We've got survey and research customers who want to fly a snapshot hyperspectral camera over crops, and nobody sells them an aircraft that holds it properly. I'd like us to build an octocopter with a two-axis stabilised camera mount, made to order, about 60 a year. Most customers will want something changed round the camera, so a change there mustn't need new tooling. We have a normal small-aircraft workshop with sheet, machining, printing and electronics, and suppliers for castings, mouldings, laminates, extrusions, finishing and catalogue parts.

The camera is fixed: 490 g with lens, 12 V, 8 W, 60 mm wide and 69 high. It has a 1/4-20 socket underneath, 5.5 mm deep, with a 6.35 mm locating pin 14 mm ahead of it. The 31 mm lens ends 152 mm ahead of the socket, its axis 24 mm above the foot, and the tail ends 101 mm behind. The recording computer comes too: 250 g, 12 V, 10 W, 100 x 54 x 14 mm, M3 holes on 76 x 32. The mount must take the camera at 4 g, look from 15 degrees above level to straight down, level out 25 degrees of roll each way, and follow at 120 degrees a second. The lens mustn't reach the ground at any angle while the aircraft stands. Rotor shake mustn't blur the pictures.

Ready to fly I want about 5 kg, 12 minutes in the air, and 700 W in hover from 14.8 V packs, which our customers can already charge. About 15 N of thrust a rotor, please, for gusts. Keep it under 1.5 m over the propeller tips and 550 mm high, so it goes in a van. It works in dry weather, 0 to 35 °C, off grass and tracks, and lands at 0.5 m/s; count on 55 N at one foot. It has to get home with one motor dead, and a bent arm must come off in the field without stripping out batteries or electronics.

The designer's answer:

## What the brief asks of the structure

Three loads size the frame: 15 N up at each motor, 20 N on the camera mount (0.49 kg at 4 g) and 55 N up at one foot. The camera's length sets the height. Lens and tail lie 152 mm ahead of and 101 mm behind the socket, and all of that swings to straight down between fixed legs.

## Where the rotors and the camera go

| Choice | Taken | Alternative | Why it loses |
|---|---|---|---|
| Rotors | eight in one plane, 14-inch, on a 1,136 mm circle | four arms with stacked pairs | with the same propellers, half the disc area raises hover power by up to √2, and 12 minutes need about 215 Wh of the packs' 178; larger propellers need heavier motors, since the torque at 15 N grows with diameter |
| Camera | under the hub | ahead of the hub | its tail must clear the hub's 106 mm radius, so 1 kg sits about 237 mm forward and the 1.15 kg of packs must go 206 mm aft |
| Gimbal drive | servo and 3:1 belt | servo direct | 25 degrees of bank can already use up its 0.5 N m |
| Hub plates | aluminium | carbon laminate | lighter, but it doesn't take the pressed-in clinch nuts that hold 28 of the 32 clamp bolts |

Neighbouring motors stand 435 mm apart, which leaves 79 mm between tips. At that gap, 15-inch propellers would measure 1,583 mm over the tips. 12-inch ones on a 1,000 mm circle would save 0.3 kg, but hover would still take about 830 W, 60 W more than with these.

## Power and lift

The parts come to about 5.8 kg, and the wire, most of it 13 m of motor lead, to about 0.3 kg. At that 6.1 kg the ideal hover power is 60.0^1.5 / √(2 × 1.225 × 0.794) = 333 W. At 45% from battery to air that is 740 W, and electronics bring it to about 770 W. Two 6 Ah four-cell packs in parallel give 14.8 × 12 = 178 Wh. A rotor at 15 N needs about 262 W by the same sum, of the motor's 300 W. Its torque is 14/12 of a 12-inch propeller's, which would already take a 42 mm motor to its limit, so the motor is 48 mm long, with 26 mm of stack instead of 20.

With one rotor dead, the other seven can still balance lift, level and yaw: four at 10.6 N, the opposite one at 8.8 N and the two beside that at 4.4 N make 60 N, all well under 15 N a rotor. Each rotor has its own fused speed controller and pulse line, so one failure stays single.

## Arms that come out

Each arm is a 20 x 0.7 mm tube. Full thrust 466 mm outside the outer clamp gives 15 × 466 / 198 = 35 MPa, and about three times that beside the arm-screw hole, against 240 MPa yield.

Two clamps at 54 and 98 mm radius hold each arm between the hub plates. A screw through the outer clamp into the tube sets reach and keeps the motor upright. To change an arm, lift the dome and propeller, unplug the motor (and the tail lamp, on the two rear arms), ease four bolts and take out that screw. The inner bolts are reached through 4 mm holes in the distribution board.

## Legs and the lens

The lens rim swings at √(122² + 50²) = 131.8 mm about the tilt axis. The axis stands 145.5 mm up, which leaves 13.7 mm at the worst angle with the camera at the rear of its slot. Slid 8.7 mm forward, it leaves 5.6 mm.

The legs are 8 x 1 mm tubes leaning 26.5 degrees, with 358 mm free. 55 N gives 55 × 0.446 × 358 / 34.36 = 256 MPa. 6061-T6 yields at 240 and would stay bent, so legs and skids are 7075-T6, at about 500. The lower hub plate must stay soft enough for clinch nuts, so it is 6061-T6, 2.5 mm thick.

## The gimbal

**Roll.** About 1 kg hangs some 110 mm under the axis. Holding it level while the aircraft banks 25 degrees and speeds up sideways takes 1 × 9.81 × 0.11 × tan 25° = 0.50 N m. The belt gives 1.4 N m after losses, at 160 degrees a second. A 5:1 belt would manage only 100.

**Tilt.** The camera's middle lies about 25 mm under the axis, so straight down it takes 0.49 × 9.81 × 0.025 = 0.12 N m, and the cradle adds less than that again. The tray's slot gives 8.7 mm forward to balance it; its centre of mass must be measured to show whether that is enough. A pin in the tilt pulley meets the ends of a curved slot at 20 degrees above level and 102 below.

**Sensing.** A potentiometer on each driven shaft feeds its servo, 340° / 4,096 = 0.08 degrees a count, so belt stretch doesn't enter the pointing.

**Bearings.** Roll runs in two 8 x 16 x 5 bearings. Each tilt shaft has two 5 x 13 x 4 bearings, 8 mm between centres, because cradle and belt overhang them.

**Shake.** Gel bushes sit above and below a plate on four posts. The 12 mm washers are wider than the plate's 9 mm holes, so the gimbal still hangs there if the gel tears.

## Materials and processes at 60 aircraft a year

| Pieces | Material | Process and what it asks |
|---|---|---|
| Hub, bay and gimbal plates | 6061-T6, 1.5 to 2.5 mm | laser cut, anodised; flat parts, so a camera change is a new drawing |
| Arms; braces | 6061-T6 tube | sawn; arms drilled and painted, the front pair orange to show the nose |
| Legs, skids | 7075-T6 tube | sawn, legs drilled, anodised |
| Motor cups, leg sockets, gimbal blocks, large pulleys | 6061-T6 | milled |
| Root clamp halves, 1,920 a year | PA6-GF30 | moulded; 32 alike per aircraft, 0.5 degrees of draft |
| Tees, brace clips | PA12 | printed from powder; skewed bores need no tooling |
| Dome | ASA, 1 mm | vacuum formed |
| Dome brackets | 5052-H32 | laser cut, bent |
| Gimbal shafts | stainless 303 | turned, flats milled |
| Propeller adapters | 7075-T6 | turned, drilled |
| Crossbars; bay standoffs, bearing spacers | 6061-T6 | sawn and tapped; turned |
| Distribution, regulator and flight boards | FR4 | etched and populated |
| Shield plate | phenolic laminate | laser cut; no metal sheet right under the radios |
| Battery pads | EPDM | cut from sheet |

Motors, propellers, controllers, servos, belts, bearings, packs and radios are bought.

## Wiring

Motor leads run inside the arms and come up through grommets at 30 mm radius. Battery plugs are the isolator. A 9 to 36 V converter holds 12 V for camera and computer as the pack empties. The leads that swing with the gimbal are clipped under the damped plate, then looped loosely to the bridge for the full roll.

## Assembly and service

1. Fit nuts, leg sockets, computer and standoffs to the lower plate.
2. Lay in lower clamp halves, finished arms, upper halves and upper plate; drive the bolts.
3. Add bay, board stack and landing gear.
4. Hang the gimbal's mount on its gel, then the bridge on the roll shaft.
5. Fit and balance the camera; slide in the packs from behind; close the straps.
6. Fit dome and propellers last.

## Check against the brief

| Target | Verdict |
|---|---|
| 5 kg | missed: about 6.1 kg estimated; see step 2 below |
| 700 W hover | missed: about 770 W; see step 1 below |
| 12 minutes | to be tested: takes 87% of the charge; about 11 minutes with a fifth kept, and 12 once hover is at 700 W |
| 14.8 V packs | met: 4 × 3.7 V each |
| 15 N a rotor | to be tested: takes about 262 of the motor's 300 W |
| 1.5 m, 550 mm | met: 2 × 568 + 356 = 1,492 mm across, and 482 mm high |
| Tilt, roll | met: 20 above level to 102 below, for 15 and 90; 30 each way, for 25 |
| 120 degrees a second | met: 500 / 3 = 167, taken as 160 |
| Camera at 4 g | to be tested as a whole; the front crossbar, which takes nearly all of it once the camera is balanced, sees 46 MPa |
| Lens off the ground | to be tested: 13.7 mm, about 8 with the legs sagging, but under 1 if the camera has to slide fully forward to balance; the legs must be longer, with 550 − 482 = 68 mm free |
| Sharp pictures | to be tested: the gel must bounce well below the rotors' turning rate, or be softer |
| Landing at 0.5 m/s, 55 N | legs met, 256 of 500 MPa; lower plate to be tested, estimated 170 of 240 MPa |
| One motor dead | met on thrust; control to be tested |
| Arm swap | to be tested: bolts and screw are within reach, but the motor's plug must draw through a 13 x 6 mm grommet |
| Camera changes without tooling | met: tray and cradle are cut sheet and bar |
| Camera and computer fit | met: 8 − 2 − 1.6 = 4.4 mm of screw in the 5.5 mm socket; computer holes on 76 x 32 mm; 30 W at 12 V for their 18 |
| Dry, 0 to 35 °C, grass and tracks | to be tested: flight time on cold packs, heat under the dome, and grass over 48 mm, which reaches the video aerial; motors are open, so no rain |

Weak spots still open:
- The lower plate starts to yield at an estimated 0.5 × 240 / 170 = 0.7 m/s landing, before the legs; 3 mm of plate would bring the 170 down to 118.
- If the rotors are cut on touchdown, the lens may touch at some tilts. The flight board must therefore level the camera below 3 m, and the longer legs must allow for this.
- With the legs sagging, the video aerial touches the ground at about 25 degrees of roll; it must be mounted higher, unless the legs clear it.
- A stalled roll servo pulls 0.9 / 0.00764 = 118 N in a belt rated for 120, and its own tension comes on top, so it must be 9 mm wide instead of 6, on wider pulleys than these of 7 mm.
- A 4 g jolt at 30 degrees of roll asks 2.2 N m of a drive that peaks at 2, so it gives way for a moment; a stronger servo must go with the wider belt.
- The bay's 1.8 mm slots in 2.5 mm sheet are near what the laser cuts; if a trial cut fails, they must be milled.

## What to do next

Both steps, and the weak spots above, hold up the release of the model that follows.

1. Bring hover down to 700 W. 15-inch propellers fit in 1.5 m only with tips 47 mm apart, and would still take about 720 W, so either 0.4 kg comes off, about 0.2 of it with carbon arms of the same size, or motors and propellers must reach 333 / 670 = 50% from battery to air. The 45% is an estimate, so hover power must also be measured at the final weight. The model has neither yet.
2. Ask the buyer whether 6.1 kg will do, since no cheap change takes a kilo off.

design.py (build123d, millimetres) builds the pieces and their assembly, and ends with product, the parts list, where each made piece names the folder of its shop programs. Its other words: bodies: what moves as one, the first standing still; joins: how the copies of a body hold; joints: a tree, each at 0 in the pose drawn; stops: copies that meet at the end of a range; couples: gears, screws, belts and cables; cables: drawn only; order: each copy with the way it comes from, and how far; show: about six seconds of the product at work; yearly: how many are made in a year; spec: the ratings, loads, sizes and flows of such a product; drives: what moves each axis; tools: tool points with their payload; balances: it walks, flies, swims or balances. Part 1 of 3:

FILE: design.py
"""Survey octocopter with a hyperspectral camera on a two-axis gimbal. The nose points to -x, port is -y."""
from collections import defaultdict
from math import acos, asin, cos, degrees, hypot, pi, radians, sin, sqrt, tan

from build123d import *


THIN, THICK = 1.5, 2
M3_CLEAR, M25_CLEAR, SLIP = 3.4, 2.9, 0.02
SHORT_THREAD, THREAD, LONG_THREAD = 6, 7, 8
TAB_W, TAB_PLAY = 10, 0.3

# Rotor ring: rotor 1 is front right, and the numbers run anticlockwise from above
ROTORS, MOTOR_R, ARM_Z, FIRST_ARM = 8, 568, 366, 157.5
ARM_PITCH = 360 / ROTORS
ARM_D, ARM_WALL, ARM_ROOT = 20, 0.7, 46
CUP_D, CUP_H, CUP_BORE, CUP_FLOOR = 42, 24, 39, 3
SOCKET_D, SOCKET_BORE, SOCKET_SEAT, SOCKET_END, CUP_FILLET = 25, 20.1, 20.5, 32, 6.5
CUP_PIN_AT, CUP_PIN_D, RUBBER_GRIP = 27, 3, 0.25
CUP_LEAD_HOLE, CUP_VENT_D, CUP_VENT_R, CUP_CENTRE_HOLE, SINK_D = 14, 7, 13, 8, 6.8
ARM_L = MOTOR_R - SOCKET_SEAT - ARM_ROOT
MOTOR_HOLES = [(9.5, 0), (-9.5, 0), (0, 12.5), (0, -12.5)]  # standard motor foot: M3 in pairs 19 and 25 apart
MOTOR_D, MOTOR_H, BELL_LOW, BELL_TOP, BASE_T = 35, 48, 12, 45, 5
COLUMN_D, COLUMN_TOP, STATOR_D, STACK_LOW, STACK_H, SLOTS, POLES = 13, 41, 28, 13, 26, 12, 14
MOTOR_SHAFT, MOTOR_BEARINGS = 4, (2.5, 37)
BELL_WALL, MAGNET_W, CAP_R, CAP_LOW = 1.6, 5, 16.2, 42.5
MOTOR_Z = CUP_FLOOR - CUP_H / 2
ADAPTER_D, ADAPTER_H, STUD_D, STUD_L, STUD_RELIEF, STUD_THREAD_FROM = 20, 8.5, 6, 26, 4.7, 5
ADAPTER_PCD, ADAPTER_CBORE, ADAPTER_CBORE_H, PILOT_H = 13, 5, 2.8, 5
PROP_HUB_D, PROP_HUB_H = 19, 7
# Blade of a 14 x 4.7 inch propeller: radius, chord, thickness, angle
BLADE = [(6, 11, 4.5, 14), (18, 15, 4, 26), (32, 24, 3, 28), (52, 31, 2.6, 22), (76, 34, 2.3, 16), (99, 33, 2, 12),
         (122, 29, 1.7, 10), (146, 23, 1.4, 8), (163, 16, 1.1, 7), (173, 10, 0.9, 7), (177.8, 5, 0.6, 7)]
BLADE_AZIMUTH = [95, 15, 85, 5, 80, 20, 90, 10]

# Hub
HUB_R, CLAMP_H = 106, 12.5
LOWER_T = 2.5  # the lower plate carries the legs
CLAMP_RADII, CLAMP_W, CLAMP_T, CLAMP_GAP, CLAMP_BOLTS, CLAMP_HOLE, CLAMP_DRAFT = (54, 98), 34, 8, 0.4, 27, (3.2, 3.4), 0.5
CLAMP_PEGS, PEG, PEG_HOLE, CLAMP_LEAD_IN, ARM_SCREW_HOLE = CLAMP_BOLTS / 2, (3, 1.2), 3.2, 0.5, 3.1
LOWER_Z, UPPER_Z = ARM_Z - CLAMP_H - LOWER_T, ARM_Z + CLAMP_H
DECK_Z = UPPER_Z + THIN
WINDOW_IN, WINDOW_OUT, WINDOW_RIB, GROMMET_WALL, GROMMET_LIP = 63, 90, 12, 1, 0.5
DOME_R, DOME_WALL, DOME_CENTRE, DOME_RIM = 110.5, 1, ARM_Z + 5.5, ARM_Z + 15
DOME_SCREW_ANGLE, BRACKET_W, BRACKET_BEND, BRACKET_SCREW_R, BRACKET_END, CLINCH_HOLE, CLINCH_H = 9, 10, 1.5, 99, 5, 4.2, 1.5

# Landing gear
LEG_D, LEG_WALL, LEG_LEAN, LEG_SWING, LEG_ROOT = 8, 1, 26.5, 75, 20
LEG_SOCKET_T, LEG_SOCKET_L, LEG_SOCKET_SCREW, LEG_SOCKET_EAR, LEG_SEAT, LEG_BOLT_AT, LEG_BORE = 12, 27, 32, 7, 6, 18, 8.1
SKID_L, SKID_Z = 400, 6.5
TEE_L, TEE_H, TEE_BORE, TEE_SLIT, TEE_SEAT, TEE_WEB, TEE_EAR_T, TEE_SCREW, TEE_POCKET = 34, 46, 8.1, 1, 5.5, 9, 6, (7.5, 9.5), 5.3
BRACE_D, BRACE_WALL, BRACE_Z, BRACE_SEAT = 4, 0.5, LOWER_Z - 45.5, 5.5
LEG_RUN = (LOWER_Z - SKID_Z) / cos(radians(LEG_LEAN))
LEG_L = LEG_RUN - LEG_SEAT - TEE_SEAT
LEG_RAKE = degrees(asin(sin(radians(LEG_LEAN)) * cos(radians(LEG_SWING))))

# Bay
BAY_H, BAY_HALF, BAY_FRONT, BAY_REAR, FLOOR_REAR = 54, 43, -56, 62, 82
STANDOFF_D, STANDOFF_AT, SIDE_TAB_X, FRONT_TAB_Y = 6, (50, 49), 46, 34
BAY_WINDOW, BAY_WINDOW_D = (28, 30), (48, 34)
FLOOR_Z = LOWER_Z - BAY_H
PACK, PACK_OUTLET, PACK_LEADS, PAD_T = (154, 40.5, 37), 144, 5.6, 1
STRAP_W, STRAP_T, STRAP_X, STRAP_SLOT, END_STRAP_W, TONGUE_SLOT, TONGUE_END = 16, 1, 70, 2.4, 20, 83, 90
COMPUTER, COMPUTER_HOLES, COMPUTER_CBORE = (100, 54, 14), (38, 16), 2
XT60_R, XT60_PINS, XT60_EARS, XT60_FLANGE, XT60_KEY, XT60_MOUTH = 75, 7.2, 25, (34, 12, 4), 2, 6  # standard XT60E panel socket
POLES_OF_XT60 = {"plus": 1, "minus": -1}  # both sockets stand the same way round: plus is the square end, toward +y
AERIAL_AT, AERIAL_LEAD = (-81, 59), 2

# Boards under the dome
PCB_T, STACK_PITCH, PCB_HOLE = 1.6, 45, 3.2  # standard flight board pattern: M3 on a 45 mm square
POWER_R, POWER_POST_R, POWER_POST_H, LEAD_SLOT_R, LEAD_SLOT, LOOM_X, LOOM_SLOT = 92, 84, 8, 30, (13, 6), -76, (24, 8)
ESC, ESC_R, ESC_LIFT, ESC_POWER_PINS, ESC_SIGNAL_PINS = (43, 21, 6), 65, 2, (17, 5), (-17, 2.5)
ESC_POWER_HOLE, ESC_SIGNAL_HOLE, BATTERY_HOLE, BATTERY_PITCH, KEY_HOLE = 2.4, 1, 4.3, 13, 4
SMALL_BOARD, NAV_BOARD, SHIELD = (72, 60), 52, (64, 104)
CONVERTER, CONVERTER_AT, CONVERTER_HOLE = (25.4, 25.4, 10.2), (-3, 15), 1.3  # standard 1 x 1 inch converter module
CONVERTER_PINS = [(2.54 * x, 2.54 * y) for x, y in ((4, 1), (4, -1), (-4, 4), (-4, 0), (-4, -4), (4, -4))]  # plus and minus in, plus, trim and minus out, enable
SHORT_SPACER, LONG_SPACER, BOARD_DAMPER, BOARD_DAMPER_END = 12, 15, 15, 5.5
POWER_Z = DECK_Z + POWER_POST_H
REGULATOR_Z = POWER_Z + PCB_T + LONG_SPACER
SHIELD_Z = REGULATOR_Z + PCB_T + SHORT_SPACER
FLIGHT_Z = SHIELD_Z + THIN + BOARD_DAMPER
NAV_Z = FLIGHT_Z + PCB_T + SHORT_SPACER
GPS_Z = NAV_Z + PCB_T + SHORT_SPACER
# Sockets: which edge of the board (-1 front, 1 rear), and where along it; on the power board, x and y
FLIGHT_SOCKETS = {"roll servo": (-1, -22), "rotors": (-1, -2), "trigger": (-1, 12), "tilt servo": (-1, 22), "navigation": (1, -8), "supply": (1, 7), "receiver": (1, 22)}
REGULATOR_SOCKETS = {"battery": (1, -8), "flight": (1, 7), "payload": (-1, 10)}
POWER_SOCKETS = {"regulator": (72, 0), "rotors": (-63, -2), "lamp 5": (15, -8), "lamp 6": (15, 8)}

# Gimbal
ROLL_Z, TILT_Z, TILT_POSE = FLOOR_Z - 38.5, FLOOR_Z - 151.5, 4
TILT_STOPS, STOP_PIN, STOP_R, STOP_ANGLE, STOP_SLOT, STOP_DISC = (-20, 102), (3, 12), 20, 240, 4, 50  # degrees below level
DAMPER_D, DAMPER_H, DAMPER_NECK, DAMPER_BORE, DAMPER_WASHER, DAMPER_STUD = 13, 6, 9, 6.4, (3.2, 12, 1), 8
DAMPER_POST = 2 * DAMPER_H + THICK
WAIST, DAMPED_EAR, TAIL_WINDOW = 24, 8, (-6, 44, 36)
DAMPED_Z = FLOOR_Z - THIN - DAMPER_H - THICK
BRIDGE_GAP, BRIDGE_LOW, BRIDGE_TOP = 26, -21, [(18, 15), (55, 7), (82, 2.5), (143, 1)]
CHORD, LEAD_D, CAMERA_LEAD_D, TIES_AT, LOOM_TIE_AT, CLIPS_X, CLIP_Y, CLIP = 4, 1.8, 4, (66, 94), 38, (-54, -44), 27, (5, 15, 7)
CHEEK_IN, CHEEK_GAP, CHEEK_LOW, CHEEK_SLOT = 128, 12, -21, (46, 86, 12)
CHEEK_MID = CHEEK_IN + THIN + CHEEK_GAP / 2
CHEEK_OUT = CHEEK_IN + THIN + CHEEK_GAP
CHEEK_TOP = ROLL_Z - TILT_Z
CORNER_H, CORNER_BRIDGE_HOLES, CORNER_CHEEK_HOLES, CORNER_HOLE = 20, 6, 8, 7
BLOCK_W, BLOCK_L, EARS = 18, 36, 24
TILT_BEARING, ROLL_BEARING = (5, 7.6, 13, 4), (8, 10.6, 16, 5)  # 695 and 688: bore, inner ring, outside, width
TILT_SPACER, TILT_END_PLAY = (11, TILT_BEARING[2] - 0.1, CHEEK_GAP - 2 * TILT_BEARING[3]), 0.2  # bore, outside, length
TILT_LIP, ROLL_LIP, SENSOR_TIP, SENSOR_FLAT, SENSOR_T = 9.5, 14, 4, 1.5, 5
HOUSING_FRONT, HOUSING_REAR, HOUSING_W, HOUSING_LOW, HOUSING_LIP = -46, -25.5, 22, -17, 1.5
HOUSING_SCREWS = [(x, y) for x in (-41, -30.5) for y in (-6.5, 6.5)]
WING_T, WING_H, WING_END, SERVO_WINDOW, SERVO_SLOT = 5, 28, -86, (41.4, 21, 2), (4.4, 3.4)
CENTRE_GAP, CENTRE_ARM, CENTRE_WEB, CENTRE_H, CENTRE_FILLET, CENTRE_SCREWS, CENTRE_ARM_SCREWS, M4_CLEAR, M4_SINK = 62, 7, 5, 20, 4, 13, 6, 4.5, 9
ROLL_SHAFT_END, ROLL_HEAD, SPACER_D, SPACER_BORE = -13.5, (10.5, 1.3), 10.5, 8.1
ROLL_FLAT, ROLL_FLAT_L, ROLL_FLAT_PLAY, SENSOR_LEAD_IN = 3, 2, 0.3, 0.3
SERVO, SERVO_LUGS, SERVO_OFFSET, SERVO_UNDER, SERVO_LUG_T, SPLINE_TOP = (40, 20, 26), (48, 10), 10, 16, 2.5, 15.5  # standard low-profile servo
BELT_PITCH, BELT_W, BELT_BACK, PITCH_LINE, GROOVE_D, GROOVE_SINK, GROOVE_LIP = 3, 6, 1.27, 0.38, 1.8, 0.25, 0.3  # standard 3GT belt
TILT_TEETH, TILT_CENTRES, ROLL_TEETH, ROLL_CENTRES = (54, 18), 71.4, (48, 16), 45.4  # belts of 255 and 192
PULLEY_W, PINION_TEETH_FROM, ROLL_PULLEY_BOSS, ROLL_PULLEY_HOLES, PULLEY_CBORE, SPOKES = 7, 16, (34, 3.5), (8, 11), (6, 4.5), 6
CRADLE_IN, DISC_D, DISC_WINDOWS, BAR, BAR_X, BAR_Z, TRAY_SCREWS = 116, 52, (11.5, 21.5), 6, (1, 53), -64, 34
STUB_D, STUB_FLANGE, STUB_PCD = 7, (21, 2), 14.4
TRAY_Z = BAR_Z + BAR / 2
TRIPOD_D, TRIPOD_DEPTH, TRIPOD_X, TRAY_SLOT, WASHER_M6 = 6.35, 5.5, 30, (19, 30), (6.4, 12, 1.6)  # standard 1/4-20 tripod socket and pin
CAMERA_Z, CAMERA_NOSE, LENS_Z, LENS_D, LENS_L, C_MOUNT = TRAY_Z + THICK, -90, -35, 31, 32, 25.4  # standard C-mount
DATA_SOCKET, TRIGGER_SOCKET = (68, -22), (84, -42)
# Camera shell from the tilt axis: x, half width, bottom, top, corner radius
CAMERA = [(-90, 19, -55, -14, 13), (-78, 22, -56, -9, 13), (-60, 25, -57, -3, 13), (-40, 28, -58, 2, 13), (-18, 30, -58, 7, 13),
          (4, 30, -58, 9, 13), (26, 30, -58, 10, 13), (44, 30, -58, 10, 13), (56, 30, -58, 8, 13), (66, 29, -57, -2, 13),
          (78, 28, -57, -13, 12), (90, 27, -56, -19, 11), (108, 26, -55, -20, 10), (124, 25, -54, -20, 10), (131, 22, -51, -23, 9)]

UP = (Align.CENTER, Align.CENTER, Align.MIN)
DOWN = (Align.CENTER, Align.CENTER, Align.MAX)
CUT = Mode.SUBTRACT


def polar(r, angle, across=0):
    a = radians(angle)
    return r * cos(a) - across * sin(a), r * sin(a) + across * cos(a)


def corners(x, y):
    return [(x, y), (-x, y), (-x, -y), (x, -y)]


def tip_radius(teeth):
    return teeth * BELT_PITCH / (2 * pi) - PITCH_LINE


ARM_ANGLES = [FIRST_ARM + k * ARM_PITCH for k in range(ROTORS)]
CLAMP_HOLES, PEG_HOLES = ([polar(r, a, t * apart / 2) for a in ARM_ANGLES for r in CLAMP_RADII for t in (-1, 1)] for apart in (CLAMP_BOLTS, CLAMP_PEGS))
ARM_SCREWS = [polar(CLAMP_RADII[1], a) for a in ARM_ANGLES]
KEY_HOLES = [hole for hole in CLAMP_HOLES if hypot(*hole) < POWER_R]
LEG_ANCHOR = polar(CLAMP_RADII[1], ARM_PITCH / 2, -CLAMP_BOLTS / 2)  # each leg socket shares one clamp bolt
NUT_HOLES = [(x, y) for x, y in CLAMP_HOLES if hypot(abs(x) - LEG_ANCHOR[0], abs(y) - LEG_ANCHOR[1]) > 1]
LEG_SCREW = tuple(a + b for a, b in zip(LEG_ANCHOR, polar(LEG_SOCKET_SCREW, LEG_SWING)))
STACK_HOLES = corners(STACK_PITCH / 2, STACK_PITCH / 2)
POWER_POSTS = corners(*polar(POWER_POST_R, 45))
BATTERY_PADS = {(side, pole): (0, side * XT60_R + end * BATTERY_PITCH / 2) for side in (-1, 1) for pole, end in POLES_OF_XT60.items()}
ADAPTER_HOLES = [polar(ADAPTER_PCD / 2, a) for a in (0, 120, 240)]
STUB_HOLES = [polar(STUB_PCD / 2, a) for a in (90, 210, 330)]
CENTRE_ARM_HOLES = [((CENTRE_GAP + CENTRE_ARM) / 2, end * CENTRE_ARM_SCREWS) for end in (-1, 1)]
CORNER_HOLES = [(CHEEK_MID, end * CORNER_BRIDGE_HOLES - CORNER_H / 2) for end in (-1, 1)]
SKID_X, SKID_Y = (a + b for a, b in zip(LEG_ANCHOR, polar(LEG_ROOT + LEG_RUN * sin(radians(LEG_LEAN)), LEG_SWING)))
BRACE_RUN = (LOWER_Z - BRACE_Z) / cos(radians(LEG_LEAN))
BRACE_X, BRACE_Y = (a + b for a, b in zip(LEG_ANCHOR, polar(LEG_ROOT + BRACE_RUN * sin(radians(LEG_LEAN)), LEG_SWING)))
BRACE_L = 2 * (BRACE_X - BRACE_SEAT)
SPACER_L = HOUSING_REAR - HOUSING_FRONT - HOUSING_LIP - 2 * ROLL_BEARING[3]
BRACKET_FACE = sqrt((DOME_R - DOME_WALL) ** 2 - BRACKET_END ** 2 - (BRACKET_W / 2) ** 2)


# ---------------------------------------------------------------- shared sketches
def rounded(points, radius):
    with BuildSketch(mode=Mode.PRIVATE) as sketch:
        area = sum(a[0] * b[1] - b[0] * a[1] for a, b in zip(points, points[1:] + points[:1]))
        Polygon(*(points if area > 0 else points[::-1]), align=None)
        fillet(sketch.vertices(), radius)
    return sketch.sketch


def holes(points, d):
    with BuildSketch(mode=Mode.PRIVATE) as sketch:
        with Locations(*points):
            Circle(d / 2)
    return sketch.sketch


def disc_windows():
    """Between the spokes of the cradle's discs and of the tilt pulley."""
    inner, outer = DISC_WINDOWS
    with BuildSketch(mode=Mode.PRIVATE) as sketch:
        Circle(outer)
        Circle(inner, mode=CUT)
        with PolarLocations(outer / 2 + 1, SPOKES, 90):
            Rectangle(outer, 3, mode=CUT)
        fillet(sketch.vertices(), 2.5)
    return sketch.sketch


def hub_window(inner=WINDOW_IN):
    """The lightening window between two arms, toward +x."""
    half = lambda x: x * tan(radians(ARM_PITCH / 2)) - WINDOW_RIB / cos(radians(ARM_PITCH / 2))
    return rounded([(inner, -half(inner)), (WINDOW_OUT, -half(WINDOW_OUT) + 4), (WINDOW_OUT, half(WINDOW_OUT) - 4), (inner, half(inner))], 4)


def bay_slots():
    """Slots for the tabs of the bay's three walls."""
    with BuildSketch(mode=Mode.PRIVATE) as sketch:
        with Locations(*corners(SIDE_TAB_X, BAY_HALF + THIN / 2)):
            RectangleRounded(TAB_W + 1, THIN + TAB_PLAY, 0.4)
        with Locations(*[(BAY_FRONT - THIN / 2, y) for y in (-FRONT_TAB_Y, FRONT_TAB_Y)]):
            RectangleRounded(THIN + TAB_PLAY, TAB_W + 1, 0.4)
    return sketch.sketch


def lead_slot(wall=0):
    with BuildSketch(mode=Mode.PRIVATE) as sketch:
        SlotOverall(LEAD_SLOT[0] + 2 * wall, LEAD_SLOT[1] + 2 * wall, rotation=90)
    return sketch.sketch


def lead_slots(wall=0):
    with BuildSketch(mode=Mode.PRIVATE) as sketch:
        with PolarLocations(LEAD_SLOT_R, ROTORS, FIRST_ARM):
            add(lead_slot(wall))
    return sketch.sketch


def spline(play=0):
    """The standard 25-tooth servo spline, 5.9 across."""
    with BuildSketch(mode=Mode.PRIVATE) as sketch:
        Polygon(*[polar((2.7 if k % 2 else 2.95) + play, k * 180 / 25) for k in range(50)], align=None)
    return sketch.sketch


def toothed(teeth):
    with BuildSketch(mode=Mode.PRIVATE) as sketch:
        Circle(tip_radius(teeth))
        with PolarLocations(tip_radius(teeth) - GROOVE_SINK, teeth):
            Circle(GROOVE_D / 2, mode=CUT)
        fillet(sketch.vertices(), GROOVE_LIP)
    return sketch.sketch


def xt60_section(width, length):
    """Keyed by two chamfers at its minus end."""
    with BuildSketch(mode=Mode.PRIVATE) as sketch:
        Rectangle(width, length)
        chamfer(sketch.vertices().sort_by_distance((0, POLES_OF_XT60["minus"] * length, 0))[:2], XT60_KEY)
    return sketch.sketch


def turned(*points):
    """A half section about z, from (radius, z) points."""
    with BuildSketch(Plane.XZ, mode=Mode.PRIVATE) as sketch:
        Polygon(*points, align=None)
    return sketch.sketch


# ---------------------------------------------------------------- arms and rotors
def make_arm():
    """The hole at the root takes the screw that sets the arm's reach and stands its motor upright."""
    with BuildPart() as arm:
        with BuildSketch(Plane.YZ):
            Circle(ARM_D / 2)
            Circle(ARM_D / 2 - ARM_WALL, mode=CUT)
        extrude(amount=ARM_L)
        with Locations((ARM_L + SOCKET_SEAT - CUP_PIN_AT, 0)):
            Cylinder(3.2 / 2, ARM_D + 2, mode=CUT)
        with Locations((CLAMP_RADII[1] - ARM_ROOT, 0)):
            Cylinder(ARM_SCREW_HOLE / 2, ARM_D, align=UP, mode=CUT)
    return arm.part


def cup_outline():
    with BuildSketch(mode=Mode.PRIVATE) as sketch:
        Circle(CUP_D / 2)
        Rectangle(SOCKET_END, SOCKET_D, align=(Align.MAX, Align.CENTER))
        fillet([v for v in sketch.vertices() if -CUP_D / 2 < v.X < 0], CUP_FILLET)
    return sketch.sketch


def make_motor_cup():
    """Motor axis on z, the socket for the arm toward -x."""
    along_arm = lambda x: Plane.YZ.offset(-x)
    with BuildPart() as cup:
        extrude(cup_outline(), amount=CUP_H / 2, both=True)
        with BuildSketch(along_arm(SOCKET_END)):
            Rectangle(SOCKET_D + 2, CUP_H + 2)
            Circle(SOCKET_D / 2, mode=CUT)
        extrude(amount=SOCKET_END - CUP_D / 2 - 0.5, mode=CUT)
        with Locations((0, 0, MOTOR_Z)):
            Cylinder(CUP_BORE / 2, CUP_H, align=UP, mode=CUT)
        with Locations(along_arm(SOCKET_END)):
            Cylinder(SOCKET_BORE / 2, SOCKET_END - SOCKET_SEAT, align=UP, mode=CUT)
            Cone(SOCKET_BORE / 2 + 0.4, SOCKET_BORE / 2, 0.4, align=UP, mode=CUT)
            Cylinder(CUP_LEAD_HOLE / 2, SOCKET_END - 10, align=UP, mode=CUT)
        with Locations(Plane.XY.offset(-CUP_H / 2).reverse()):
            with Locations(*MOTOR_HOLES):
                CounterSinkHole(M3_CLEAR / 2, SINK_D / 2, CUP_FLOOR + 1, 90)
            with PolarLocations(CUP_VENT_R, 4, 45):
                Hole(CUP_VENT_D / 2, CUP_FLOOR + 1)
            Hole(CUP_CENTRE_HOLE / 2, CUP_FLOOR + 1)
        with Locations((-CUP_PIN_AT, 0)):
            Cylinder(CUP_PIN_D / 2, CUP_H, mode=CUT)
    return cup.part


def make_cup_pin():
    """Slotted spring pin, 3.4 across when free, drawn as it sits"""
    r, end = (CUP_PIN_D + SLIP) / 2, CUP_H / 2
    with BuildPart() as pin:
        revolve(turned((0.9, -end), (r - 0.2, -end), (r, 0.5 - end), (r, end - 0.5), (r - 0.2, end), (0.9, end)), Axis.Z)
        Box(CUP_PIN_D, 0.3, CUP_H, align=(Align.MIN, Align.CENTER, Align.CENTER), mode=CUT)
    return pin.part


def make_grommet():
    with BuildPart() as grommet:
        Cylinder(ARM_D / 2 - ARM_WALL + RUBBER_GRIP, 3, align=UP)
        Cylinder(6.5, 3, align=UP, mode=CUT)
    return grommet.part


def make_motor_base():
    """Foot with its cooling windows, lead outlet and hollow bearing column"""
    with BuildPart() as base:
        Cylinder(MOTOR_D / 2, BASE_T, align=UP)
        Cylinder(COLUMN_D / 2, COLUMN_TOP, align=UP)
        with Locations((-13, 0, BASE_T)):
            Box(4, 11, 5, align=UP)
        Cylinder(3.5, COLUMN_TOP, align=UP, mode=CUT)
        Cylinder(4.5, MOTOR_BEARINGS[0] + 4, align=UP, mode=CUT)
        with Locations((0, 0, MOTOR_BEARINGS[1])):
            Cylinder(4.5, 5, align=UP, mode=CUT)
        with BuildSketch():
            with PolarLocations(CUP_VENT_R - 0.5, 4, 45):
                SlotOverall(10, 7, rotation=90)
            add(holes(MOTOR_HOLES, 3))
        extrude(amount=BASE_T + 0.5, mode=CUT)
    return base.part


def make_motor_stator():
    """Twelve teeth with pole shoes on a yoke"""
    with BuildPart() as stator:
        with BuildSketch(Plane.XY.offset(STACK_LOW)):
            Circle(STATOR_D / 2)
            Circle(STATOR_D / 2 - 1, mode=CUT)
            with PolarLocations(STATOR_D / 2 - 0.5, SLOTS, 180 / SLOTS):
                Rectangle(2, 1.6, mode=CUT)
            with PolarLocations(10.3, SLOTS):
                Rectangle(6, 2)
            Circle(8)
            Circle(COLUMN_D / 2, mode=CUT)
        extrude(amount=STACK_H)
    return stator.part


def make_motor_winding():
    """A coil on each tooth, and the ring that links them"""
    with BuildPart() as winding:
        with BuildSketch(*[Plane((*polar(8.6, a), STACK_LOW + STACK_H / 2), polar(1, a + 90), polar(1, a)) for a in range(0, 360, 360 // SLOTS)]):
            SlotOverall(STACK_H + 5, 4.4, rotation=90)
            Rectangle(2, STACK_H, mode=CUT)
        extrude(amount=4.1)
        revolve(turned((9, 9.5), (10.5, 9.5), (10.5, 11), (9, 11)), Axis.Z)
    return winding.part


def make_motor_bell():
    """Steel ring, lined with fourteen magnets, with a seat for the cap."""
    r, bore = MOTOR_D / 2, MOTOR_D / 2 - BELL_WALL
    with BuildPart() as bell:
        revolve(turned((bore, BELL_LOW), (r, BELL_LOW), (r, BELL_TOP - 0.4), (r - 0.4, BELL_TOP), (CAP_R, BELL_TOP), (CAP_R, CAP_LOW), (bore, CAP_LOW)), Axis.Z)
        with Locations((0, 0, STACK_LOW)):
            with PolarLocations(15.35, POLES):
                Box(2, MAGNET_W, STACK_H, align=UP)
    return bell.part


def make_motor_cap():
    """Vented cap with three tapped holes for the adapter."""
    with BuildPart() as cap:
        revolve(turned((MOTOR_SHAFT / 2, COLUMN_TOP), (2.7, COLUMN_TOP), (2.7, CAP_LOW), (CAP_R, CAP_LOW), (CAP_R, BELL_TOP), (11, MOTOR_H), (MOTOR_SHAFT / 2, MOTOR_H)), Axis.Z)
        with BuildSketch(Plane.XY.offset(COLUMN_TOP)):
            with PolarLocations(13.2, 6, 30):
                SlotOverall(8, 3.6, rotation=90)
            add(holes(ADAPTER_HOLES, 2.5))
        extrude(amount=10, mode=CUT)
    return cap.part


def make_motor_shaft():
    """Shaft with its circlip under the lower bearing"""
    r, clip = MOTOR_SHAFT / 2, MOTOR_BEARINGS[0]
    with BuildPart() as shaft:
        revolve(turned((0, 0.7), (r, 0.7), (r, clip - 0.6), (2.7, clip - 0.6), (2.7, clip), (r, clip), (r, MOTOR_H + 2.6), (r - 0.4, MOTOR_H + 3), (0, MOTOR_H + 3)), Axis.Z)
    return shaft.part


def make_prop_adapter():
    """Flange on z = 0, with the standard M6 propeller stud."""
    r, s, top, groove = ADAPTER_D / 2, STUD_D / 2, ADAPTER_H + STUD_L, ADAPTER_H + STUD_THREAD_FROM
    with BuildPart() as adapter:
        revolve(turned((0, 0), (r, 0), (r, ADAPTER_H - 0.5), (r - 0.5, ADAPTER_H), (s, ADAPTER_H), (s, groove - 2), (STUD_RELIEF / 2, groove - 2),
                       (STUD_RELIEF / 2, groove), (s, groove), (s, top - 0.8), (s - 0.8, top), (0, top)), Axis.Z)
        Cylinder((MOTOR_SHAFT + SLIP) / 2, PILOT_H, align=UP, mode=CUT)
        with Locations(*[(x, y, ADAPTER_H) for x, y in ADAPTER_HOLES]):
            CounterBoreHole(M25_CLEAR / 2, ADAPTER_CBORE / 2, ADAPTER_CBORE_H, ADAPTER_H)
    return adapter.part


def make_propeller(hand):
    """hand 1 lifts when it turns anticlockwise seen from above, -1 clockwise."""
    with BuildPart() as prop:
        Cylinder(PROP_HUB_D / 2, PROP_HUB_H, align=UP)
        for side in (1, -1):
            sections = []
            for r, chord, thick, angle in BLADE:
                lead = Vector(0, side * hand * cos(radians(angle)), sin(radians(angle)))
                lift = Vector(0, -side * hand * sin(radians(angle)), cos(radians(angle)))
                foil = [(-0.55, -0.2), (-0.2, 0.38), (0.15, 0.6), (0.38, 0.32), (0.45, -0.1), (0.33, -0.38), (0, -0.38), (-0.3, -0.34), (-0.55, -0.35)]
                points = [Vector(side * r, 0, PROP_HUB_H / 2) + lead * (u * chord) + lift * (v * thick) for u, v in foil]
                sections.append(Face(Wire([Edge.make_spline(points, parameters=list(range(len(foil)))), Edge.make_line(points[-1], points[0])])))
            loft(sections)
        Cylinder(STUD_D / 2 + 0.05, PROP_HUB_H, align=UP, mode=CUT)
    return prop.part


def make_tail_lamp():
    """Two white LEDs on a strip, which hang down from z = 0."""
    with BuildPart() as lamp:
        with BuildSketch():
            SlotOverall(24, 6)
        extrude(amount=-1)
        with Locations((-7, 0, -1), (7, 0, -1)):
            Cone(1.8, 2.5, 1.5, align=DOWN)
    return lamp.part


# ---------------------------------------------------------------- hub and dome
def clamp_bore(length):
    """Half section about x of the clamp's bore, with a lead-in at both ends."""
    r, land, flare = ARM_D / 2, CLAMP_T / 2 - CLAMP_LEAD_IN, CLAMP_LEAD_IN + 0.2
    half = [(land, r), (land + flare, r + flare), (length / 2, r + flare), (length / 2, 0)]
    return turned(*half[::-1], *[(-x, z) for x, z in half])


def make_root_clamp():
    """One half, over an arm that lies along x, with pegs for the hub plate. Both halves bear on the tube, and would meet before it is dented"""
    height = CLAMP_H - CLAMP_GAP / 2
    with BuildPart() as clamp:
        with BuildSketch(Plane.XY.offset(CLAMP_GAP / 2)):
            RectangleRounded(CLAMP_T, CLAMP_W, 1.5)
        extrude(amount=height, taper=CLAMP_DRAFT)
        revolve(clamp_bore(2 * CLAMP_T), Axis.X, mode=CUT)
        with Locations(*[(0, side * CLAMP_PEGS / 2, CLAMP_H) for side in (-1, 1)]):
            Cone(PEG[0] / 2, PEG[0] / 2 - 0.2, PEG[1], align=UP)
        with Locations(*[(0, side * CLAMP_BOLTS / 2, CLAMP_GAP / 2) for side in (-1, 1)]):
            Cone(CLAMP_HOLE[1] / 2, CLAMP_HOLE[0] / 2, height, align=UP, mode=CUT)
        Cylinder(ARM_SCREW_HOLE / 2, CLAMP_H, align=UP, mode=CUT)
    return clamp.part


def make_lower_hub_plate():
    with BuildPart() as plate:
        with BuildSketch() as outline:
            Circle(HUB_R)
            for x, y in corners(*LEG_SCREW):  # a lobe over each leg socket
                SlotCenterPoint((0.85 * x, 0.85 * y), (0.96 * x, 0.96 * y), 26)
            fillet([v for v in outline.vertices() if abs(hypot(v.X, v.Y) - HUB_R) < 0.01 and abs(v.Y) > 1], 5)
            Circle(33, mode=CUT)
            with PolarLocations(0, 2):
                add(hub_window(), mode=CUT)
            with PolarLocations(86, 4, 45):
                SlotOverall(32, 13, rotation=90, mode=CUT)
            with PolarLocations(78, ROTORS, FIRST_ARM):
                SlotOverall(24, 14, mode=CUT)
            with Locations((0, -XT60_R), (0, XT60_R)):
                RectangleRounded(9, 16.6, 1, mode=CUT)
            add(bay_slots(), mode=CUT)
            ears = [(0, side * XT60_R + end * XT60_EARS / 2) for side in (-1, 1) for end in (-1, 1)]
            add(holes(corners(*LEG_ANCHOR) + corners(*LEG_SCREW) + corners(*STANDOFF_AT) + ears + [AERIAL_AT], M3_CLEAR), mode=CUT)
            add(holes(NUT_HOLES + corners(*COMPUTER_HOLES), CLINCH_HOLE), mode=CUT)
            add(holes(PEG_HOLES, PEG_HOLE), mode=CUT)
        extrude(amount=LOWER_T)
    return plate.part


def make_upper_hub_plate():
    with BuildPart() as plate:
        with BuildSketch():
            Circle(HUB_R)
            Circle(20, mode=CUT)
            with PolarLocations(0, 4):
                add(hub_window(), mode=CUT)
            with Locations((0, -XT60_R), (0, XT60_R)):  # the battery sockets drop through
                SlotOverall(XT60_FLANGE[0] + 1, XT60_FLANGE[1] + 1, rotation=90, mode=CUT)
            with PolarLocations(69, 4, 45):
                Circle(8, mode=CUT)
            with PolarLocations(76, ROTORS, FIRST_ARM):
                SlotOverall(28, 14, mode=CUT)
            add(lead_slots(GROMMET_WALL), mode=CUT)
            add(holes(CLAMP_HOLES + STACK_HOLES + POWER_POSTS + [polar(BRACKET_SCREW_R, a) for a in range(0, 360, 90)], M3_CLEAR), mode=CUT)
            add(holes([AERIAL_AT], AERIAL_LEAD + 2 * GROMMET_WALL), mode=CUT)
            add(holes(ARM_SCREWS, CLINCH_HOLE), mode=CUT)
            add(holes(PEG_HOLES, PEG_HOLE), mode=CUT)
        extrude(amount=THIN)
    return plate.part


def make_deck_grommet():
    """Lines a slot for the motor leads in the upper hub plate"""
    with BuildPart() as grommet:
        extrude(lead_slot(GROMMET_WALL), amount=THIN)
        with BuildSketch(Plane.XY.offset(-1), Plane.XY.offset(THIN)):
            add(lead_slot(GROMMET_WALL + GROMMET_LIP))
        extrude(amount=1)
        extrude(lead_slot(), amount=THIN + 1, both=True, mode=CUT)
    return grommet.part


def make_aerial_grommet():
    """For the receiver's aerial lead"""
    bore = AERIAL_LEAD / 2
    waist, lip = bore + GROMMET_WALL, bore + GROMMET_WALL + GROMMET_LIP
    with BuildPart() as grommet:
        revolve(turned((bore, -1), (lip, -1), (lip, 0), (waist, 0), (waist, THIN), (lip, THIN), (lip, THIN + 1), (bore, THIN + 1)), Axis.Z)
    return grommet.part


def dome_screw_plane(distance, azimuth=0, centre=0):
    """Square to a dome screw, at that distance from the dome's centre."""
    out = Vector(*polar(cos(radians(DOME_SCREW_ANGLE)), azimuth), sin(radians(DOME_SCREW_ANGLE)))
    return Plane(Vector(0, 0, centre) + out * distance, polar(1, azimuth + 90), out)


def make_dome():
    """About the centre of its sphere."""
    with BuildPart() as dome:
        Sphere(DOME_R, rotation=(0, 0, 45))
        Sphere(DOME_R - DOME_WALL, rotation=(0, 0, 45), mode=CUT)
        split(bisect_by=Plane.XY.offset(DOME_RIM - DOME_CENTRE))
        with Locations(*[dome_screw_plane(DOME_R, a) for a in range(0, 360, 90)]):
            Cylinder(M3_CLEAR / 2, 6, mode=CUT)
    return dome.part


def bracket_legs():
    """Heel, foot end and tip of the dome bracket's outside, as (radius, height over the deck)."""
    lean = radians(DOME_SCREW_ANGLE)
    hole = Vector(BRACKET_FACE * cos(lean), BRACKET_FACE * sin(lean) + DOME_CENTRE - DECK_Z)
    return Vector(hole.X + hole.Y * tan(lean), 0), Vector(BRACKET_SCREW_R - BRACKET_END, 0), hole + Vector(-sin(lean), cos(lean)) * BRACKET_END


def make_dome_bracket():
    """On the deck at z = 0, about the hub's axis"""
    heel, foot, tip = bracket_legs()
    inward = -Vector(*polar(THIN, DOME_SCREW_ANGLE))
    crook = heel + Vector(-THIN * tan(radians(45 + DOME_SCREW_ANGLE / 2)), THIN)
    with BuildPart() as bracket:
        with BuildSketch(Plane.XZ) as section:
            Polygon(foot, heel, tip, tip + inward, crook, foot + Vector(0, THIN), align=None)
            fillet(section.vertices().sort_by_distance(crook)[0], BRACKET_BEND)
            fillet(section.vertices().sort_by_distance(heel)[0], BRACKET_BEND + THIN)
        extrude(amount=BRACKET_W / 2, both=True)
        with Locations((BRACKET_SCREW_R, 0)):
            Cylinder(M3_CLEAR / 2, 4 * THIN, mode=CUT)
        with Locations(dome_screw_plane(BRACKET_FACE, 0, DOME_CENTRE - DECK_Z)):
            Cylinder(CLINCH_HOLE / 2, 3 * THIN, mode=CUT)
    return bracket.part


# ---------------------------------------------------------------- landing gear
def down_the_leg(run, aside=0):
    """A point in the leg socket's plane: so far down the leg, and so far outboard of it."""
    x, z = polar(run, LEG_LEAN - 90, aside)
    return LEG_ROOT + x, z


def leg_socket_outline():
    """Its inboard flank follows the leg, outside the line of the bay's walls, so that the packs slide past."""
    outer, inner = down_the_leg(LEG_SOCKET_L, LEG_SOCKET_T / 2), down_the_leg(LEG_SOCKET_L, -LEG_SOCKET_T / 2)
    knee = (inner[0] + (inner[1] + LEG_SOCKET_EAR) * tan(radians(LEG_LEAN)), -LEG_SOCKET_EAR)
    with BuildSketch(mode=Mode.PRIVATE) as sketch:
        Polygon((-4.5, 0), (-4.5, -LEG_SOCKET_EAR), knee, inner, outer, (outer[0], 0), align=None)
        fillet(sketch.vertices().sort_by_distance((*knee, 0))[0], 5)
    return sketch.sketch


def make_leg_socket():
    """Hangs from z = 0, with the shared clamp bolt on the z axis."""
    (x, z), (bx, bz) = down_the_leg(LEG_SOCKET_L), down_the_leg(LEG_BOLT_AT)
    with BuildPart() as socket:
        with BuildSketch(Plane.XZ):
            add(leg_socket_outline())
        extrude(amount=LEG_SOCKET_T / 2, both=True)
        with Locations(Plane((x, 0, z), z_dir=(-sin(radians(LEG_LEAN)), 0, cos(radians(LEG_LEAN))))):
            Cylinder(LEG_BORE / 2, LEG_SOCKET_L - LEG_SEAT, align=UP, mode=CUT)
            Cone(LEG_BORE / 2 + 0.4, LEG_BORE / 2, 0.4, align=UP, mode=CUT)
        with Locations((bx, 0, bz)):
            Cylinder(M25_CLEAR / 2, LEG_SOCKET_T + 2, rotation=(90, 0, 0), mode=CUT)
        Cylinder(3 / 2, LEG_SOCKET_EAR + 1, align=DOWN, mode=CUT)
        with Locations((LEG_SOCKET_SCREW, 0)):
            Cylinder(3 / 2, THREAD, align=DOWN, mode=CUT)
    return socket.part


def make_tube(d, wall, length):
    with BuildPart() as tube:
        Cylinder(d / 2, length, align=UP)
        Cylinder(d / 2 - wall, length, align=UP, mode=CUT)
    return tube.part


def make_leg():
    with BuildPart() as leg:
        add(make_tube(LEG_D, LEG_WALL, LEG_L))
        with Locations((0, 0, LEG_BOLT_AT - LEG_SEAT)):
            Cylinder(2.6 / 2, LEG_D + 2, rotation=(90, 0, 0), mode=CUT)
    return leg.part


def make_skid():
    return make_tube(LEG_D, LEG_WALL, SKID_L)


def make_brace():
    return make_tube(BRACE_D, BRACE_WALL, BRACE_L)


def make_skid_plug():
    """Its three barbs are squeezed in the tube."""
    r, bore = LEG_D / 2, LEG_D / 2 - LEG_WALL
    barbs = [point for z in (-8, -5.5, -3) for point in ((bore - 0.4, z), (bore + RUBBER_GRIP, z + 1.5), (bore + RUBBER_GRIP, z + 2), (bore - 0.4, z + 2))]
    with BuildPart() as plug:
        revolve(turned((0, -8), *barbs, (bore - 0.4, 0), (r, 0), (r, 0.8), (r - 1, 1.8), (0, 1.8)), Axis.Z)
    return plug.part


def make_tee():
    """The skid lies along x, and the leg rakes toward +x. Two screws draw the slit shut on both."""
    up_the_leg = Rot(0, LEG_RAKE, 0)
    with BuildPart() as tee:
        Cylinder(SKID_Z, TEE_L, rotation=(0, 90, 0))
        chamfer(tee.edges().filter_by(GeomType.CIRCLE), 1.2)
        with Locations(up_the_leg):
            Cone(SKID_Z - 0.1, 5.6, TEE_H, align=UP)
            with BuildSketch(Plane.XZ.rotated((0, LEG_RAKE, 0)), mode=Mode.PRIVATE) as web:
                add(rounded([(-12.5, 0), (12.5, 0), (11.5, 13), (2, 22), (-2, 22), (-11.5, 13)], 2))
        extrude(web.sketch, amount=TEE_WEB / 2, both=True)
        Cylinder(TEE_BORE / 2, TEE_L, rotation=(0, 90, 0), mode=CUT)
        Box(TEE_L, TEE_SLIT, TEE_H + 2, align=UP, mode=CUT)
        with Locations(up_the_leg * Pos(0, 0, TEE_SEAT)):
            Cylinder(TEE_BORE / 2, TEE_H, align=UP, mode=CUT)
        ears = [up_the_leg * Pos(side * TEE_SCREW[0], 0, TEE_SCREW[1]) * Rot(90, 0, 0) for side in (-1, 1)]
        with Locations(*ears):
            Cylinder(M25_CLEAR / 2, 20, mode=CUT)
        with BuildSketch(*[Plane(ear * Rot(turn, 0, 0)).offset(TEE_EAR_T / 2) for ear in ears for turn in (0, 180)]):  # a pocket for the nut, on either face
            RegularPolygon(TEE_POCKET / 2, 6, major_radius=False, rotation=30)
        extrude(amount=4, mode=CUT)
    return tee.part


def make_brace_clip():
    """Ring round the leg, with a socket toward +x."""
    with BuildPart() as clip:
        Cylinder(5.7, 10, rotation=(0, LEG_RAKE, 0))
        with Locations(Plane.YZ):
            Cylinder(3.5, BRACE_SEAT + 8, align=UP)
        with Locations(Plane.YZ.offset(BRACE_SEAT)):
            Cylinder(BRACE_D / 2 + 0.1, 9, align=UP, mode=CUT)
        Cylinder(LEG_D / 2 + 0.1, 14, rotation=(0, LEG_RAKE, 0), mode=CUT)
    return clip.part


# ---------------------------------------------------------------- bay
def make_bay_side():
    """x along the aircraft, y up from the bay's floor."""
    length = BAY_REAR - BAY_FRONT
    with BuildPart() as side:
        with BuildSketch():
            with Locations((BAY_FRONT + length / 2, BAY_H / 2)):
                RectangleRounded(length, BAY_H, 1)
            with Locations(*[(x, (BAY_H + THICK - THIN) / 2) for x in (-SIDE_TAB_X, SIDE_TAB_X)]):
                RectangleRounded(TAB_W, BAY_H + THICK + THIN - 0.4, 0.5)
            with Locations(*[(x, BAY_H) for x in (-33, 33)]):  # room for a clamp bolt
                SlotOverall(16, 9, rotation=90, mode=CUT)
            with BuildSketch(mode=Mode.PRIVATE) as window:
                SlotOverall(*BAY_WINDOW_D)
                Circle(4.5, mode=CUT)
                for angle in (-52, 52):
                    Rectangle(60, 3, rotation=angle, mode=CUT)
                fillet([v for v in window.vertices() if hypot(v.X, v.Y) > 5 and abs(abs(v.X) - (BAY_WINDOW_D[0] - BAY_WINDOW_D[1]) / 2) > 0.01], 2)
            with Locations((BAY_WINDOW[0], BAY_WINDOW[1] - 4)):
                add(window.sketch, mode=CUT)
            add(holes([(-22, 14)], 6), mode=CUT)
        extrude(amount=THIN)
    return side.part


def make_bay_front():
    """The batteries stop against it; the computer's leads leave by its notch."""
    with BuildPart() as front:
        with BuildSketch():
            with Locations((0, BAY_H / 2)):
                RectangleRounded(2 * (BAY_HALF + THIN), BAY_H, 1)
            with Locations(*[(x, (BAY_H + THICK - THIN) / 2) for x in (-FRONT_TAB_Y, FRONT_TAB_Y)]):
                RectangleRounded(TAB_W, BAY_H + THICK + THIN - 0.4, 0.5)
            with Locations((0, BAY_H)):
                RectangleRounded(48, 30, 4, mode=CUT)
        extrude(amount=THIN)
    return front.part


def make_bay_floor():
    x, y = STANDOFF_AT
    narrow, wide = BAY_HALF + THIN, y + 5
    half = [(BAY_FRONT - 5, wide), (-x + 10, wide), (-x + 18, narrow + 0.5), (x - 18, narrow + 0.5), (x - 10, wide), (x + 7, wide), (x + 13, narrow + 1), (FLOOR_REAR, narrow + 1),
            (FLOOR_REAR, END_STRAP_W / 2 + 7), (TONGUE_END, END_STRAP_W / 2 + 7)]
    with BuildPart() as floor:
        with BuildSketch():
            add(rounded(half + [(a, -b) for a, b in half[::-1]], 3))
            add(bay_slots(), mode=CUT)
            add(holes(corners(x, y), M3_CLEAR), mode=CUT)
            with Locations(*[(STRAP_X, side * (PACK[1] + STRAP_T / 2)) for side in (-1, 1)]):
                SlotOverall(STRAP_W + 4, STRAP_SLOT, mode=CUT)
            with Locations((TONGUE_SLOT, 0)):
                SlotOverall(END_STRAP_W + 4, STRAP_SLOT, rotation=90, mode=CUT)
            with Locations(*[(at, side * 19) for at in (-32, 10, 52) for side in (-1, 1)]):
                RectangleRounded(34, 24, 5, mode=CUT)
        extrude(amount=THIN)
    return floor.part


def make_bay_standoff():
    with BuildPart() as post:
        Cylinder(STANDOFF_D / 2, BAY_H, align=UP)
        chamfer(post.edges().filter_by(GeomType.CIRCLE), 0.3)
        with Locations((0, 0, LONG_THREAD / 2), (0, 0, BAY_H - LONG_THREAD / 2)):
            Cylinder(3 / 2, LONG_THREAD, mode=CUT)
    return post.part


def make_grip_pad():
    """Rubber under the batteries"""
    with BuildPart() as pad:
        with BuildSketch():
            RectangleRounded(FLOOR_REAR - BAY_FRONT - 6, 2 * PACK[1] - 6, 4)
            with Locations(*[(at - (FLOOR_REAR + BAY_FRONT) / 2, side * 19) for at in (-32, 10, 52) for side in (-1, 1)]):
                RectangleRounded(34, 24, 5, mode=CUT)
        extrude(amount=PAD_T)
    return pad.part


def make_bumper_pad():
    """Rubber between the batteries and the bay's front"""
    with BuildPart() as pad:
        with BuildSketch():
            RectangleRounded(2 * PACK[1] + 3, PACK[2] + 1.5, 1)
        extrude(amount=PAD_T)
    return pad.part


def make_battery():
    """Front face at x = 0, with the outlet for its leads on the +y flank."""
    with BuildPart() as pack:
        Box(*PACK, align=(Align.MIN, Align.CENTER, Align.CENTER))
        fillet(pack.edges().filter_by(Axis.X), 2)
        with Locations((PACK_OUTLET + 4.5, PACK[1] / 2 + 3)):
            Box(9, 8, 12)
    return pack.part


def make_strap():
    """Hook-and-loop strap round both packs and the floor, whose top is z = 0, in the open behind the bay's walls"""
    height = THIN + PAD_T + PACK[2]
    with BuildPart() as strap:
        with BuildSketch(Plane.YZ):
            with Locations((0, height / 2 - THIN)):
                RectangleRounded(2 * (PACK[1] + STRAP_T), height + 2 * STRAP_T, 1.5)
                RectangleRounded(2 * PACK[1], height, 0.5, mode=CUT)
        extrude(amount=STRAP_W / 2, both=True)
    return strap.part

def make_end_strap():
    """Shuts the bay: looped round the floor's tongue, it runs up behind the packs, through the hub's window, over the rim and back on itself"""
    rear, top, bar = BAY_FRONT + PAD_T + PACK[0], PAD_T + PACK[2], TONGUE_END - TONGUE_SLOT - STRAP_SLOT / 2
    from_corner = (Align.MIN, Align.MIN)
    with BuildSketch(mode=Mode.PRIVATE) as eyes:
        Polygon((rear + STRAP_T, top + STRAP_T), (HUB_R, BAY_H), (HUB_R, BAY_H + LOWER_T), (WINDOW_OUT, BAY_H + LOWER_T), (WINDOW_OUT, BAY_H), align=None)
        with Locations((TONGUE_END - bar, -THIN)):
            Rectangle(bar, THIN, align=from_corner)
    with BuildPart() as strap:
        with BuildSketch(Plane.XZ):
            add(eyes.sketch)
            offset(amount=STRAP_T)
            with Locations((TONGUE_END, 0)):
                Rectangle(rear + STRAP_T - TONGUE_END, STRAP_T, align=from_corner)
            with Locations((rear, STRAP_T)):
                Rectangle(2 * STRAP_T, top, align=from_corner)
            add(eyes.sketch, mode=CUT)
        extrude(amount=END_STRAP_W / 2, both=True)
    return strap.part


def make_computer():
    """Hangs from z = 0, on screws that are undone from inside the bay"""
    with BuildPart() as case:
        Box(*COMPUTER, align=DOWN)
        fillet(case.edges().filter_by(Axis.Z), 4)
        with Locations(*[(0, y) for y in range(-8, 9, 4)]):
            Box(60, 2, 2, align=DOWN, mode=CUT)
        with Locations(*[Pos(x, y, -COMPUTER[2]) * Rot(180, 0, 0) for x, y in corners(*COMPUTER_HOLES)]):
            CounterBoreHole(M3_CLEAR / 2, 6.5 / 2, COMPUTER_CBORE, COMPUTER[2])
    return case.part


def make_battery_socket():
    """XT60E panel socket: its flange lies on z = 0, and it opens downward through the plate."""
    mouth, back = -XT60_MOUTH, 9
    with BuildPart() as socket:
        with BuildSketch():
            SlotOverall(*XT60_FLANGE[:2], rotation=90)
            add(holes([(0, -XT60_EARS / 2), (0, XT60_EARS / 2)], 3), mode=CUT)
        extrude(amount=XT60_FLANGE[2])
        with BuildSketch(Plane.XY.offset(mouth)):
            RectangleRounded(8.4, 16, 0.8)
        extrude(amount=back - mouth)
        with Locations((0, -XT60_PINS / 2, back), (0, XT60_PINS / 2, back)):
            Cylinder(2.3, 4, align=UP)
        with BuildSketch(Plane.XY.offset(mouth)):
            add(xt60_section(6.4, 14))
        extrude(amount=8, mode=CUT)
    return socket.part


def make_battery_plug():
    """XT60 plug in an angled grip."""
    with BuildPart() as plug:
        extrude(xt60_section(6.44, 14.04), amount=7.5)
        with Locations((2, 0)):
            Box(14, 16, 9, align=DOWN)
        chamfer(plug.edges().group_by(Axis.Z)[0], 1)
    return plug.part


def make_receiver_aerial():
    with BuildPart() as aerial:
        revolve(turned((0, -50), (1.6, -50), (1.6, -10), (3, -7), (3, 0), (1.5, 0), (1.5, 7), (0, 7)), Axis.Z)
    return aerial.part


# ---------------------------------------------------------------- boards
def esc_pins(angle):
    """Plus and minus, then signal and ground of one speed controller."""
    return ([polar(ESC_R + ESC_POWER_PINS[0], angle, t * ESC_POWER_PINS[1]) for t in (-1, 1)],
            [polar(ESC_R + ESC_SIGNAL_PINS[0], angle, t * ESC_SIGNAL_PINS[1] / 2) for t in (-1, 1)])


def make_power_board():
    with BuildPart() as board:
        with BuildSketch():
            Circle(POWER_R)
            add(lead_slots(), mode=CUT)
            with Locations((LOOM_X, 0)):
                SlotOverall(*LOOM_SLOT, rotation=90, mode=CUT)
            add(holes(STACK_HOLES + POWER_POSTS, PCB_HOLE), mode=CUT)
            add(holes(KEY_HOLES, KEY_HOLE), mode=CUT)  # a key reaches the inner clamp bolts through these
            add(holes(BATTERY_PADS.values(), BATTERY_HOLE), mode=CUT)
            add(holes([p for a in ARM_ANGLES for p in esc_pins(a)[0]], ESC_POWER_HOLE), mode=CUT)
            add(holes([p for a in ARM_ANGLES for p in esc_pins(a)[1]], ESC_SIGNAL_HOLE), mode=CUT)
        extrude(amount=PCB_T)
    return board.part


def make_stack_plate(size, thickness, radius=3):
    with BuildPart() as board:
        with BuildSketch():
            RectangleRounded(*size, radius)
            add(holes(STACK_HOLES, PCB_HOLE), mode=CUT)
        extrude(amount=thickness)
    return board.part


def make_regulator_board():
    with BuildPart() as board:
        add(make_stack_plate(SMALL_BOARD, PCB_T))
        with Locations(*[Pos(*CONVERTER_AT) * Pos(*pin) for pin in CONVERTER_PINS]):
            Cylinder(CONVERTER_HOLE / 2, PCB_T, align=UP, mode=CUT)
    return board.part


def make_payload_converter():
    with BuildPart() as converter:
        add(make_module(*CONVERTER))
        extrude(holes(CONVERTER_PINS, 1), amount=-PCB_T - 1)
    return converter.part


def make_flight_board():
    return make_stack_plate(SMALL_BOARD, PCB_T)


def make_shield_plate():
    return make_stack_plate(SHIELD, THIN, 16)


def make_navigation_board():
    with BuildPart() as board:
        add(make_stack_plate((NAV_BOARD, NAV_BOARD), PCB_T))
        for x, y, size in ((0, 0, (14, 14, 1.6)), (-14, 8, (4, 4, 1)), (0, 18, (14, 13, 2)), (23, -8, (6, 11, 4)), (23, 8, (6, 9, 4)), (0, -23, (9, 6, 4))):
            with Locations((x, y, PCB_T)):
                Box(*size, align=UP)
    return board.part


def make_positioning_board():
    with BuildPart() as board:
        add(make_stack_plate((NAV_BOARD, NAV_BOARD), PCB_T))
        with Locations((0, 0, PCB_T)):
            Box(25, 25, 4, align=UP)
            with Locations((23, 8)):
                Box(6, 9, 4, align=UP)
        Box(16, 12, 2.5, align=DOWN)
    return board.part


def make_speed_controller():
    """Stands on its four pins, with a keyed MR30 socket for the motor's plug toward -x."""
    power, signal = ([(x - ESC_R, y) for x, y in pins] for pins in esc_pins(0))
    with BuildPart() as esc:
        with Locations((0, 0, ESC_LIFT)):
            Box(ESC[0], ESC[1], PCB_T, align=UP)
            with Locations((0, 0, PCB_T)):
                with GridLocations(7, 6.5, 2, 3):
                    Box(6, 5, 1.2, align=UP)
                with Locations((-11.5, 0)):
                    Box(7, 7, 1.2, align=UP)
                with Locations((12, 0, 2.8)):
                    Cylinder(3.2, 14, rotation=(90, 0, 0))
        with BuildSketch(Plane.YZ.offset(-ESC[0] / 2)) as socket:
            with Locations((0, ESC_LIFT + PCB_T + 2.5)):
                Rectangle(12, 5)
            chamfer(socket.vertices().group_by(Axis.Y)[-1], 1.2)
        extrude(amount=6)
        with Locations(*power):
            Cylinder(2.4, ESC_LIFT, align=UP)
            Cylinder(ESC_POWER_HOLE / 2 - 0.1, PCB_T + 1, align=DOWN)
        with Locations(*[(x, y, ESC_LIFT) for x, y in signal]):
            Cylinder(0.35, ESC_LIFT + PCB_T + 1, align=DOWN)
    return esc.part


def make_module(length, width, height):
    with BuildPart() as module:
        Box(length, width, height, align=UP)
        fillet(module.edges().filter_by(Axis.Z), 2)
    return module.part


def make_spacer(height, stud=6):
    """Hexagon spacer, M3."""
    with BuildPart() as spacer:
        with BuildSketch():
            RegularPolygon(5.5 / 2, 6, major_radius=False)
        extrude(amount=height)
        with Locations((0, 0, height)):
            Cylinder(3 / 2, 7 if stud else height, align=DOWN, mode=CUT)
        if stud:
            Cylinder(3 / 2, stud, align=DOWN)
    return spacer.part


def make_board_damper():
    """Gel between two hexagon ends; the flight board and the boards over it stand on four."""
    with BuildPart() as damper:
        with BuildSketch(Plane.XY, Plane.XY.offset(BOARD_DAMPER - BOARD_DAMPER_END)):
            RegularPolygon(6 / 2, 6, major_radius=False)
        extrude(amount=BOARD_DAMPER_END)
        Cylinder(2.9, BOARD_DAMPER, align=UP)
        Cylinder(3 / 2, 6, align=DOWN)
        with Locations((0, 0, BOARD_DAMPER)):
            Cylinder(3 / 2, BOARD_DAMPER_END, align=DOWN, mode=CUT)
    return damper.part


# ---------------------------------------------------------------- gimbal
def make_damper():
    """Gel bush whose shoulder bears on the damped plate at z = 0. A pair is squeezed on each post, and the gimbal sits on the lower one"""
    r, neck, bore, free = DAMPER_D / 2, DAMPER_NECK / 2, DAMPER_BORE / 2, DAMPER_H + RUBBER_GRIP
    with BuildPart() as damper:
        revolve(turned((bore, -THICK / 2), (neck, -THICK / 2), (neck, 0), (r, 0), (r, free - 2), (r - 1, free), (bore, free)), Axis.Z)
    return damper.part


def make_damped_plate():
    """Waisted, so that the bridge can swing up beside it, with a window for the camera's tail."""
    (x, y), (front, rear, width) = STANDOFF_AT, TAIL_WINDOW
    quarter = [(BRIDGE_GAP / 2 + 5, WAIST), (x - DAMPED_EAR, y + DAMPED_EAR), (x + DAMPED_EAR, y + DAMPED_EAR)]
    half = [(-a, b) for a, b in quarter[::-1]] + quarter
    with BuildPart() as plate:
        with BuildSketch():
            add(rounded(half + [(a, -b) for a, b in half[::-1]], 6))
            with Locations(((front + rear) / 2, 0)):
                RectangleRounded(rear - front, width, 8, mode=CUT)
            add(holes(corners(x, y), DAMPER_NECK), mode=CUT)
            add(holes(HOUSING_SCREWS, M3_CLEAR), mode=CUT)
            add(holes([(-43, -28), (43, -29), (43, 29)], 16), mode=CUT)
        extrude(amount=THICK)
    return plate.part


def servo_holes(output, way):
    """Lug holes of a servo whose output lies at that place along its length, and whose case runs that way."""
    return [(output + way * SERVO_OFFSET + a * SERVO_LUGS[0] / 2, b * SERVO_LUGS[1] / 2) for a in (-1, 1) for b in (-1, 1)]


def housing_outline(wing):
    top, half = DAMPED_Z - ROLL_Z, HOUSING_W / 2
    with BuildSketch(mode=Mode.PRIVATE) as sketch:
        with Locations((0, (top + HOUSING_LOW) / 2)):
            Rectangle(HOUSING_W, top - HOUSING_LOW)
        fillet(sketch.vertices().group_by(Axis.Y)[0].sort_by(Axis.X)[-1], 8)
        if wing:
            Polygon((-half, HOUSING_LOW), (-half, top), (-half - 14, WING_H / 2), (WING_END, WING_H / 2), (WING_END, -WING_H / 2), (-half - 14, -WING_H / 2), align=None)
            fillet([v for v in sketch.vertices() if abs(v.X + half + 14) < 0.01], 10)
            fillet(sketch.vertices().group_by(Axis.X)[0], 4)
    return sketch.sketch
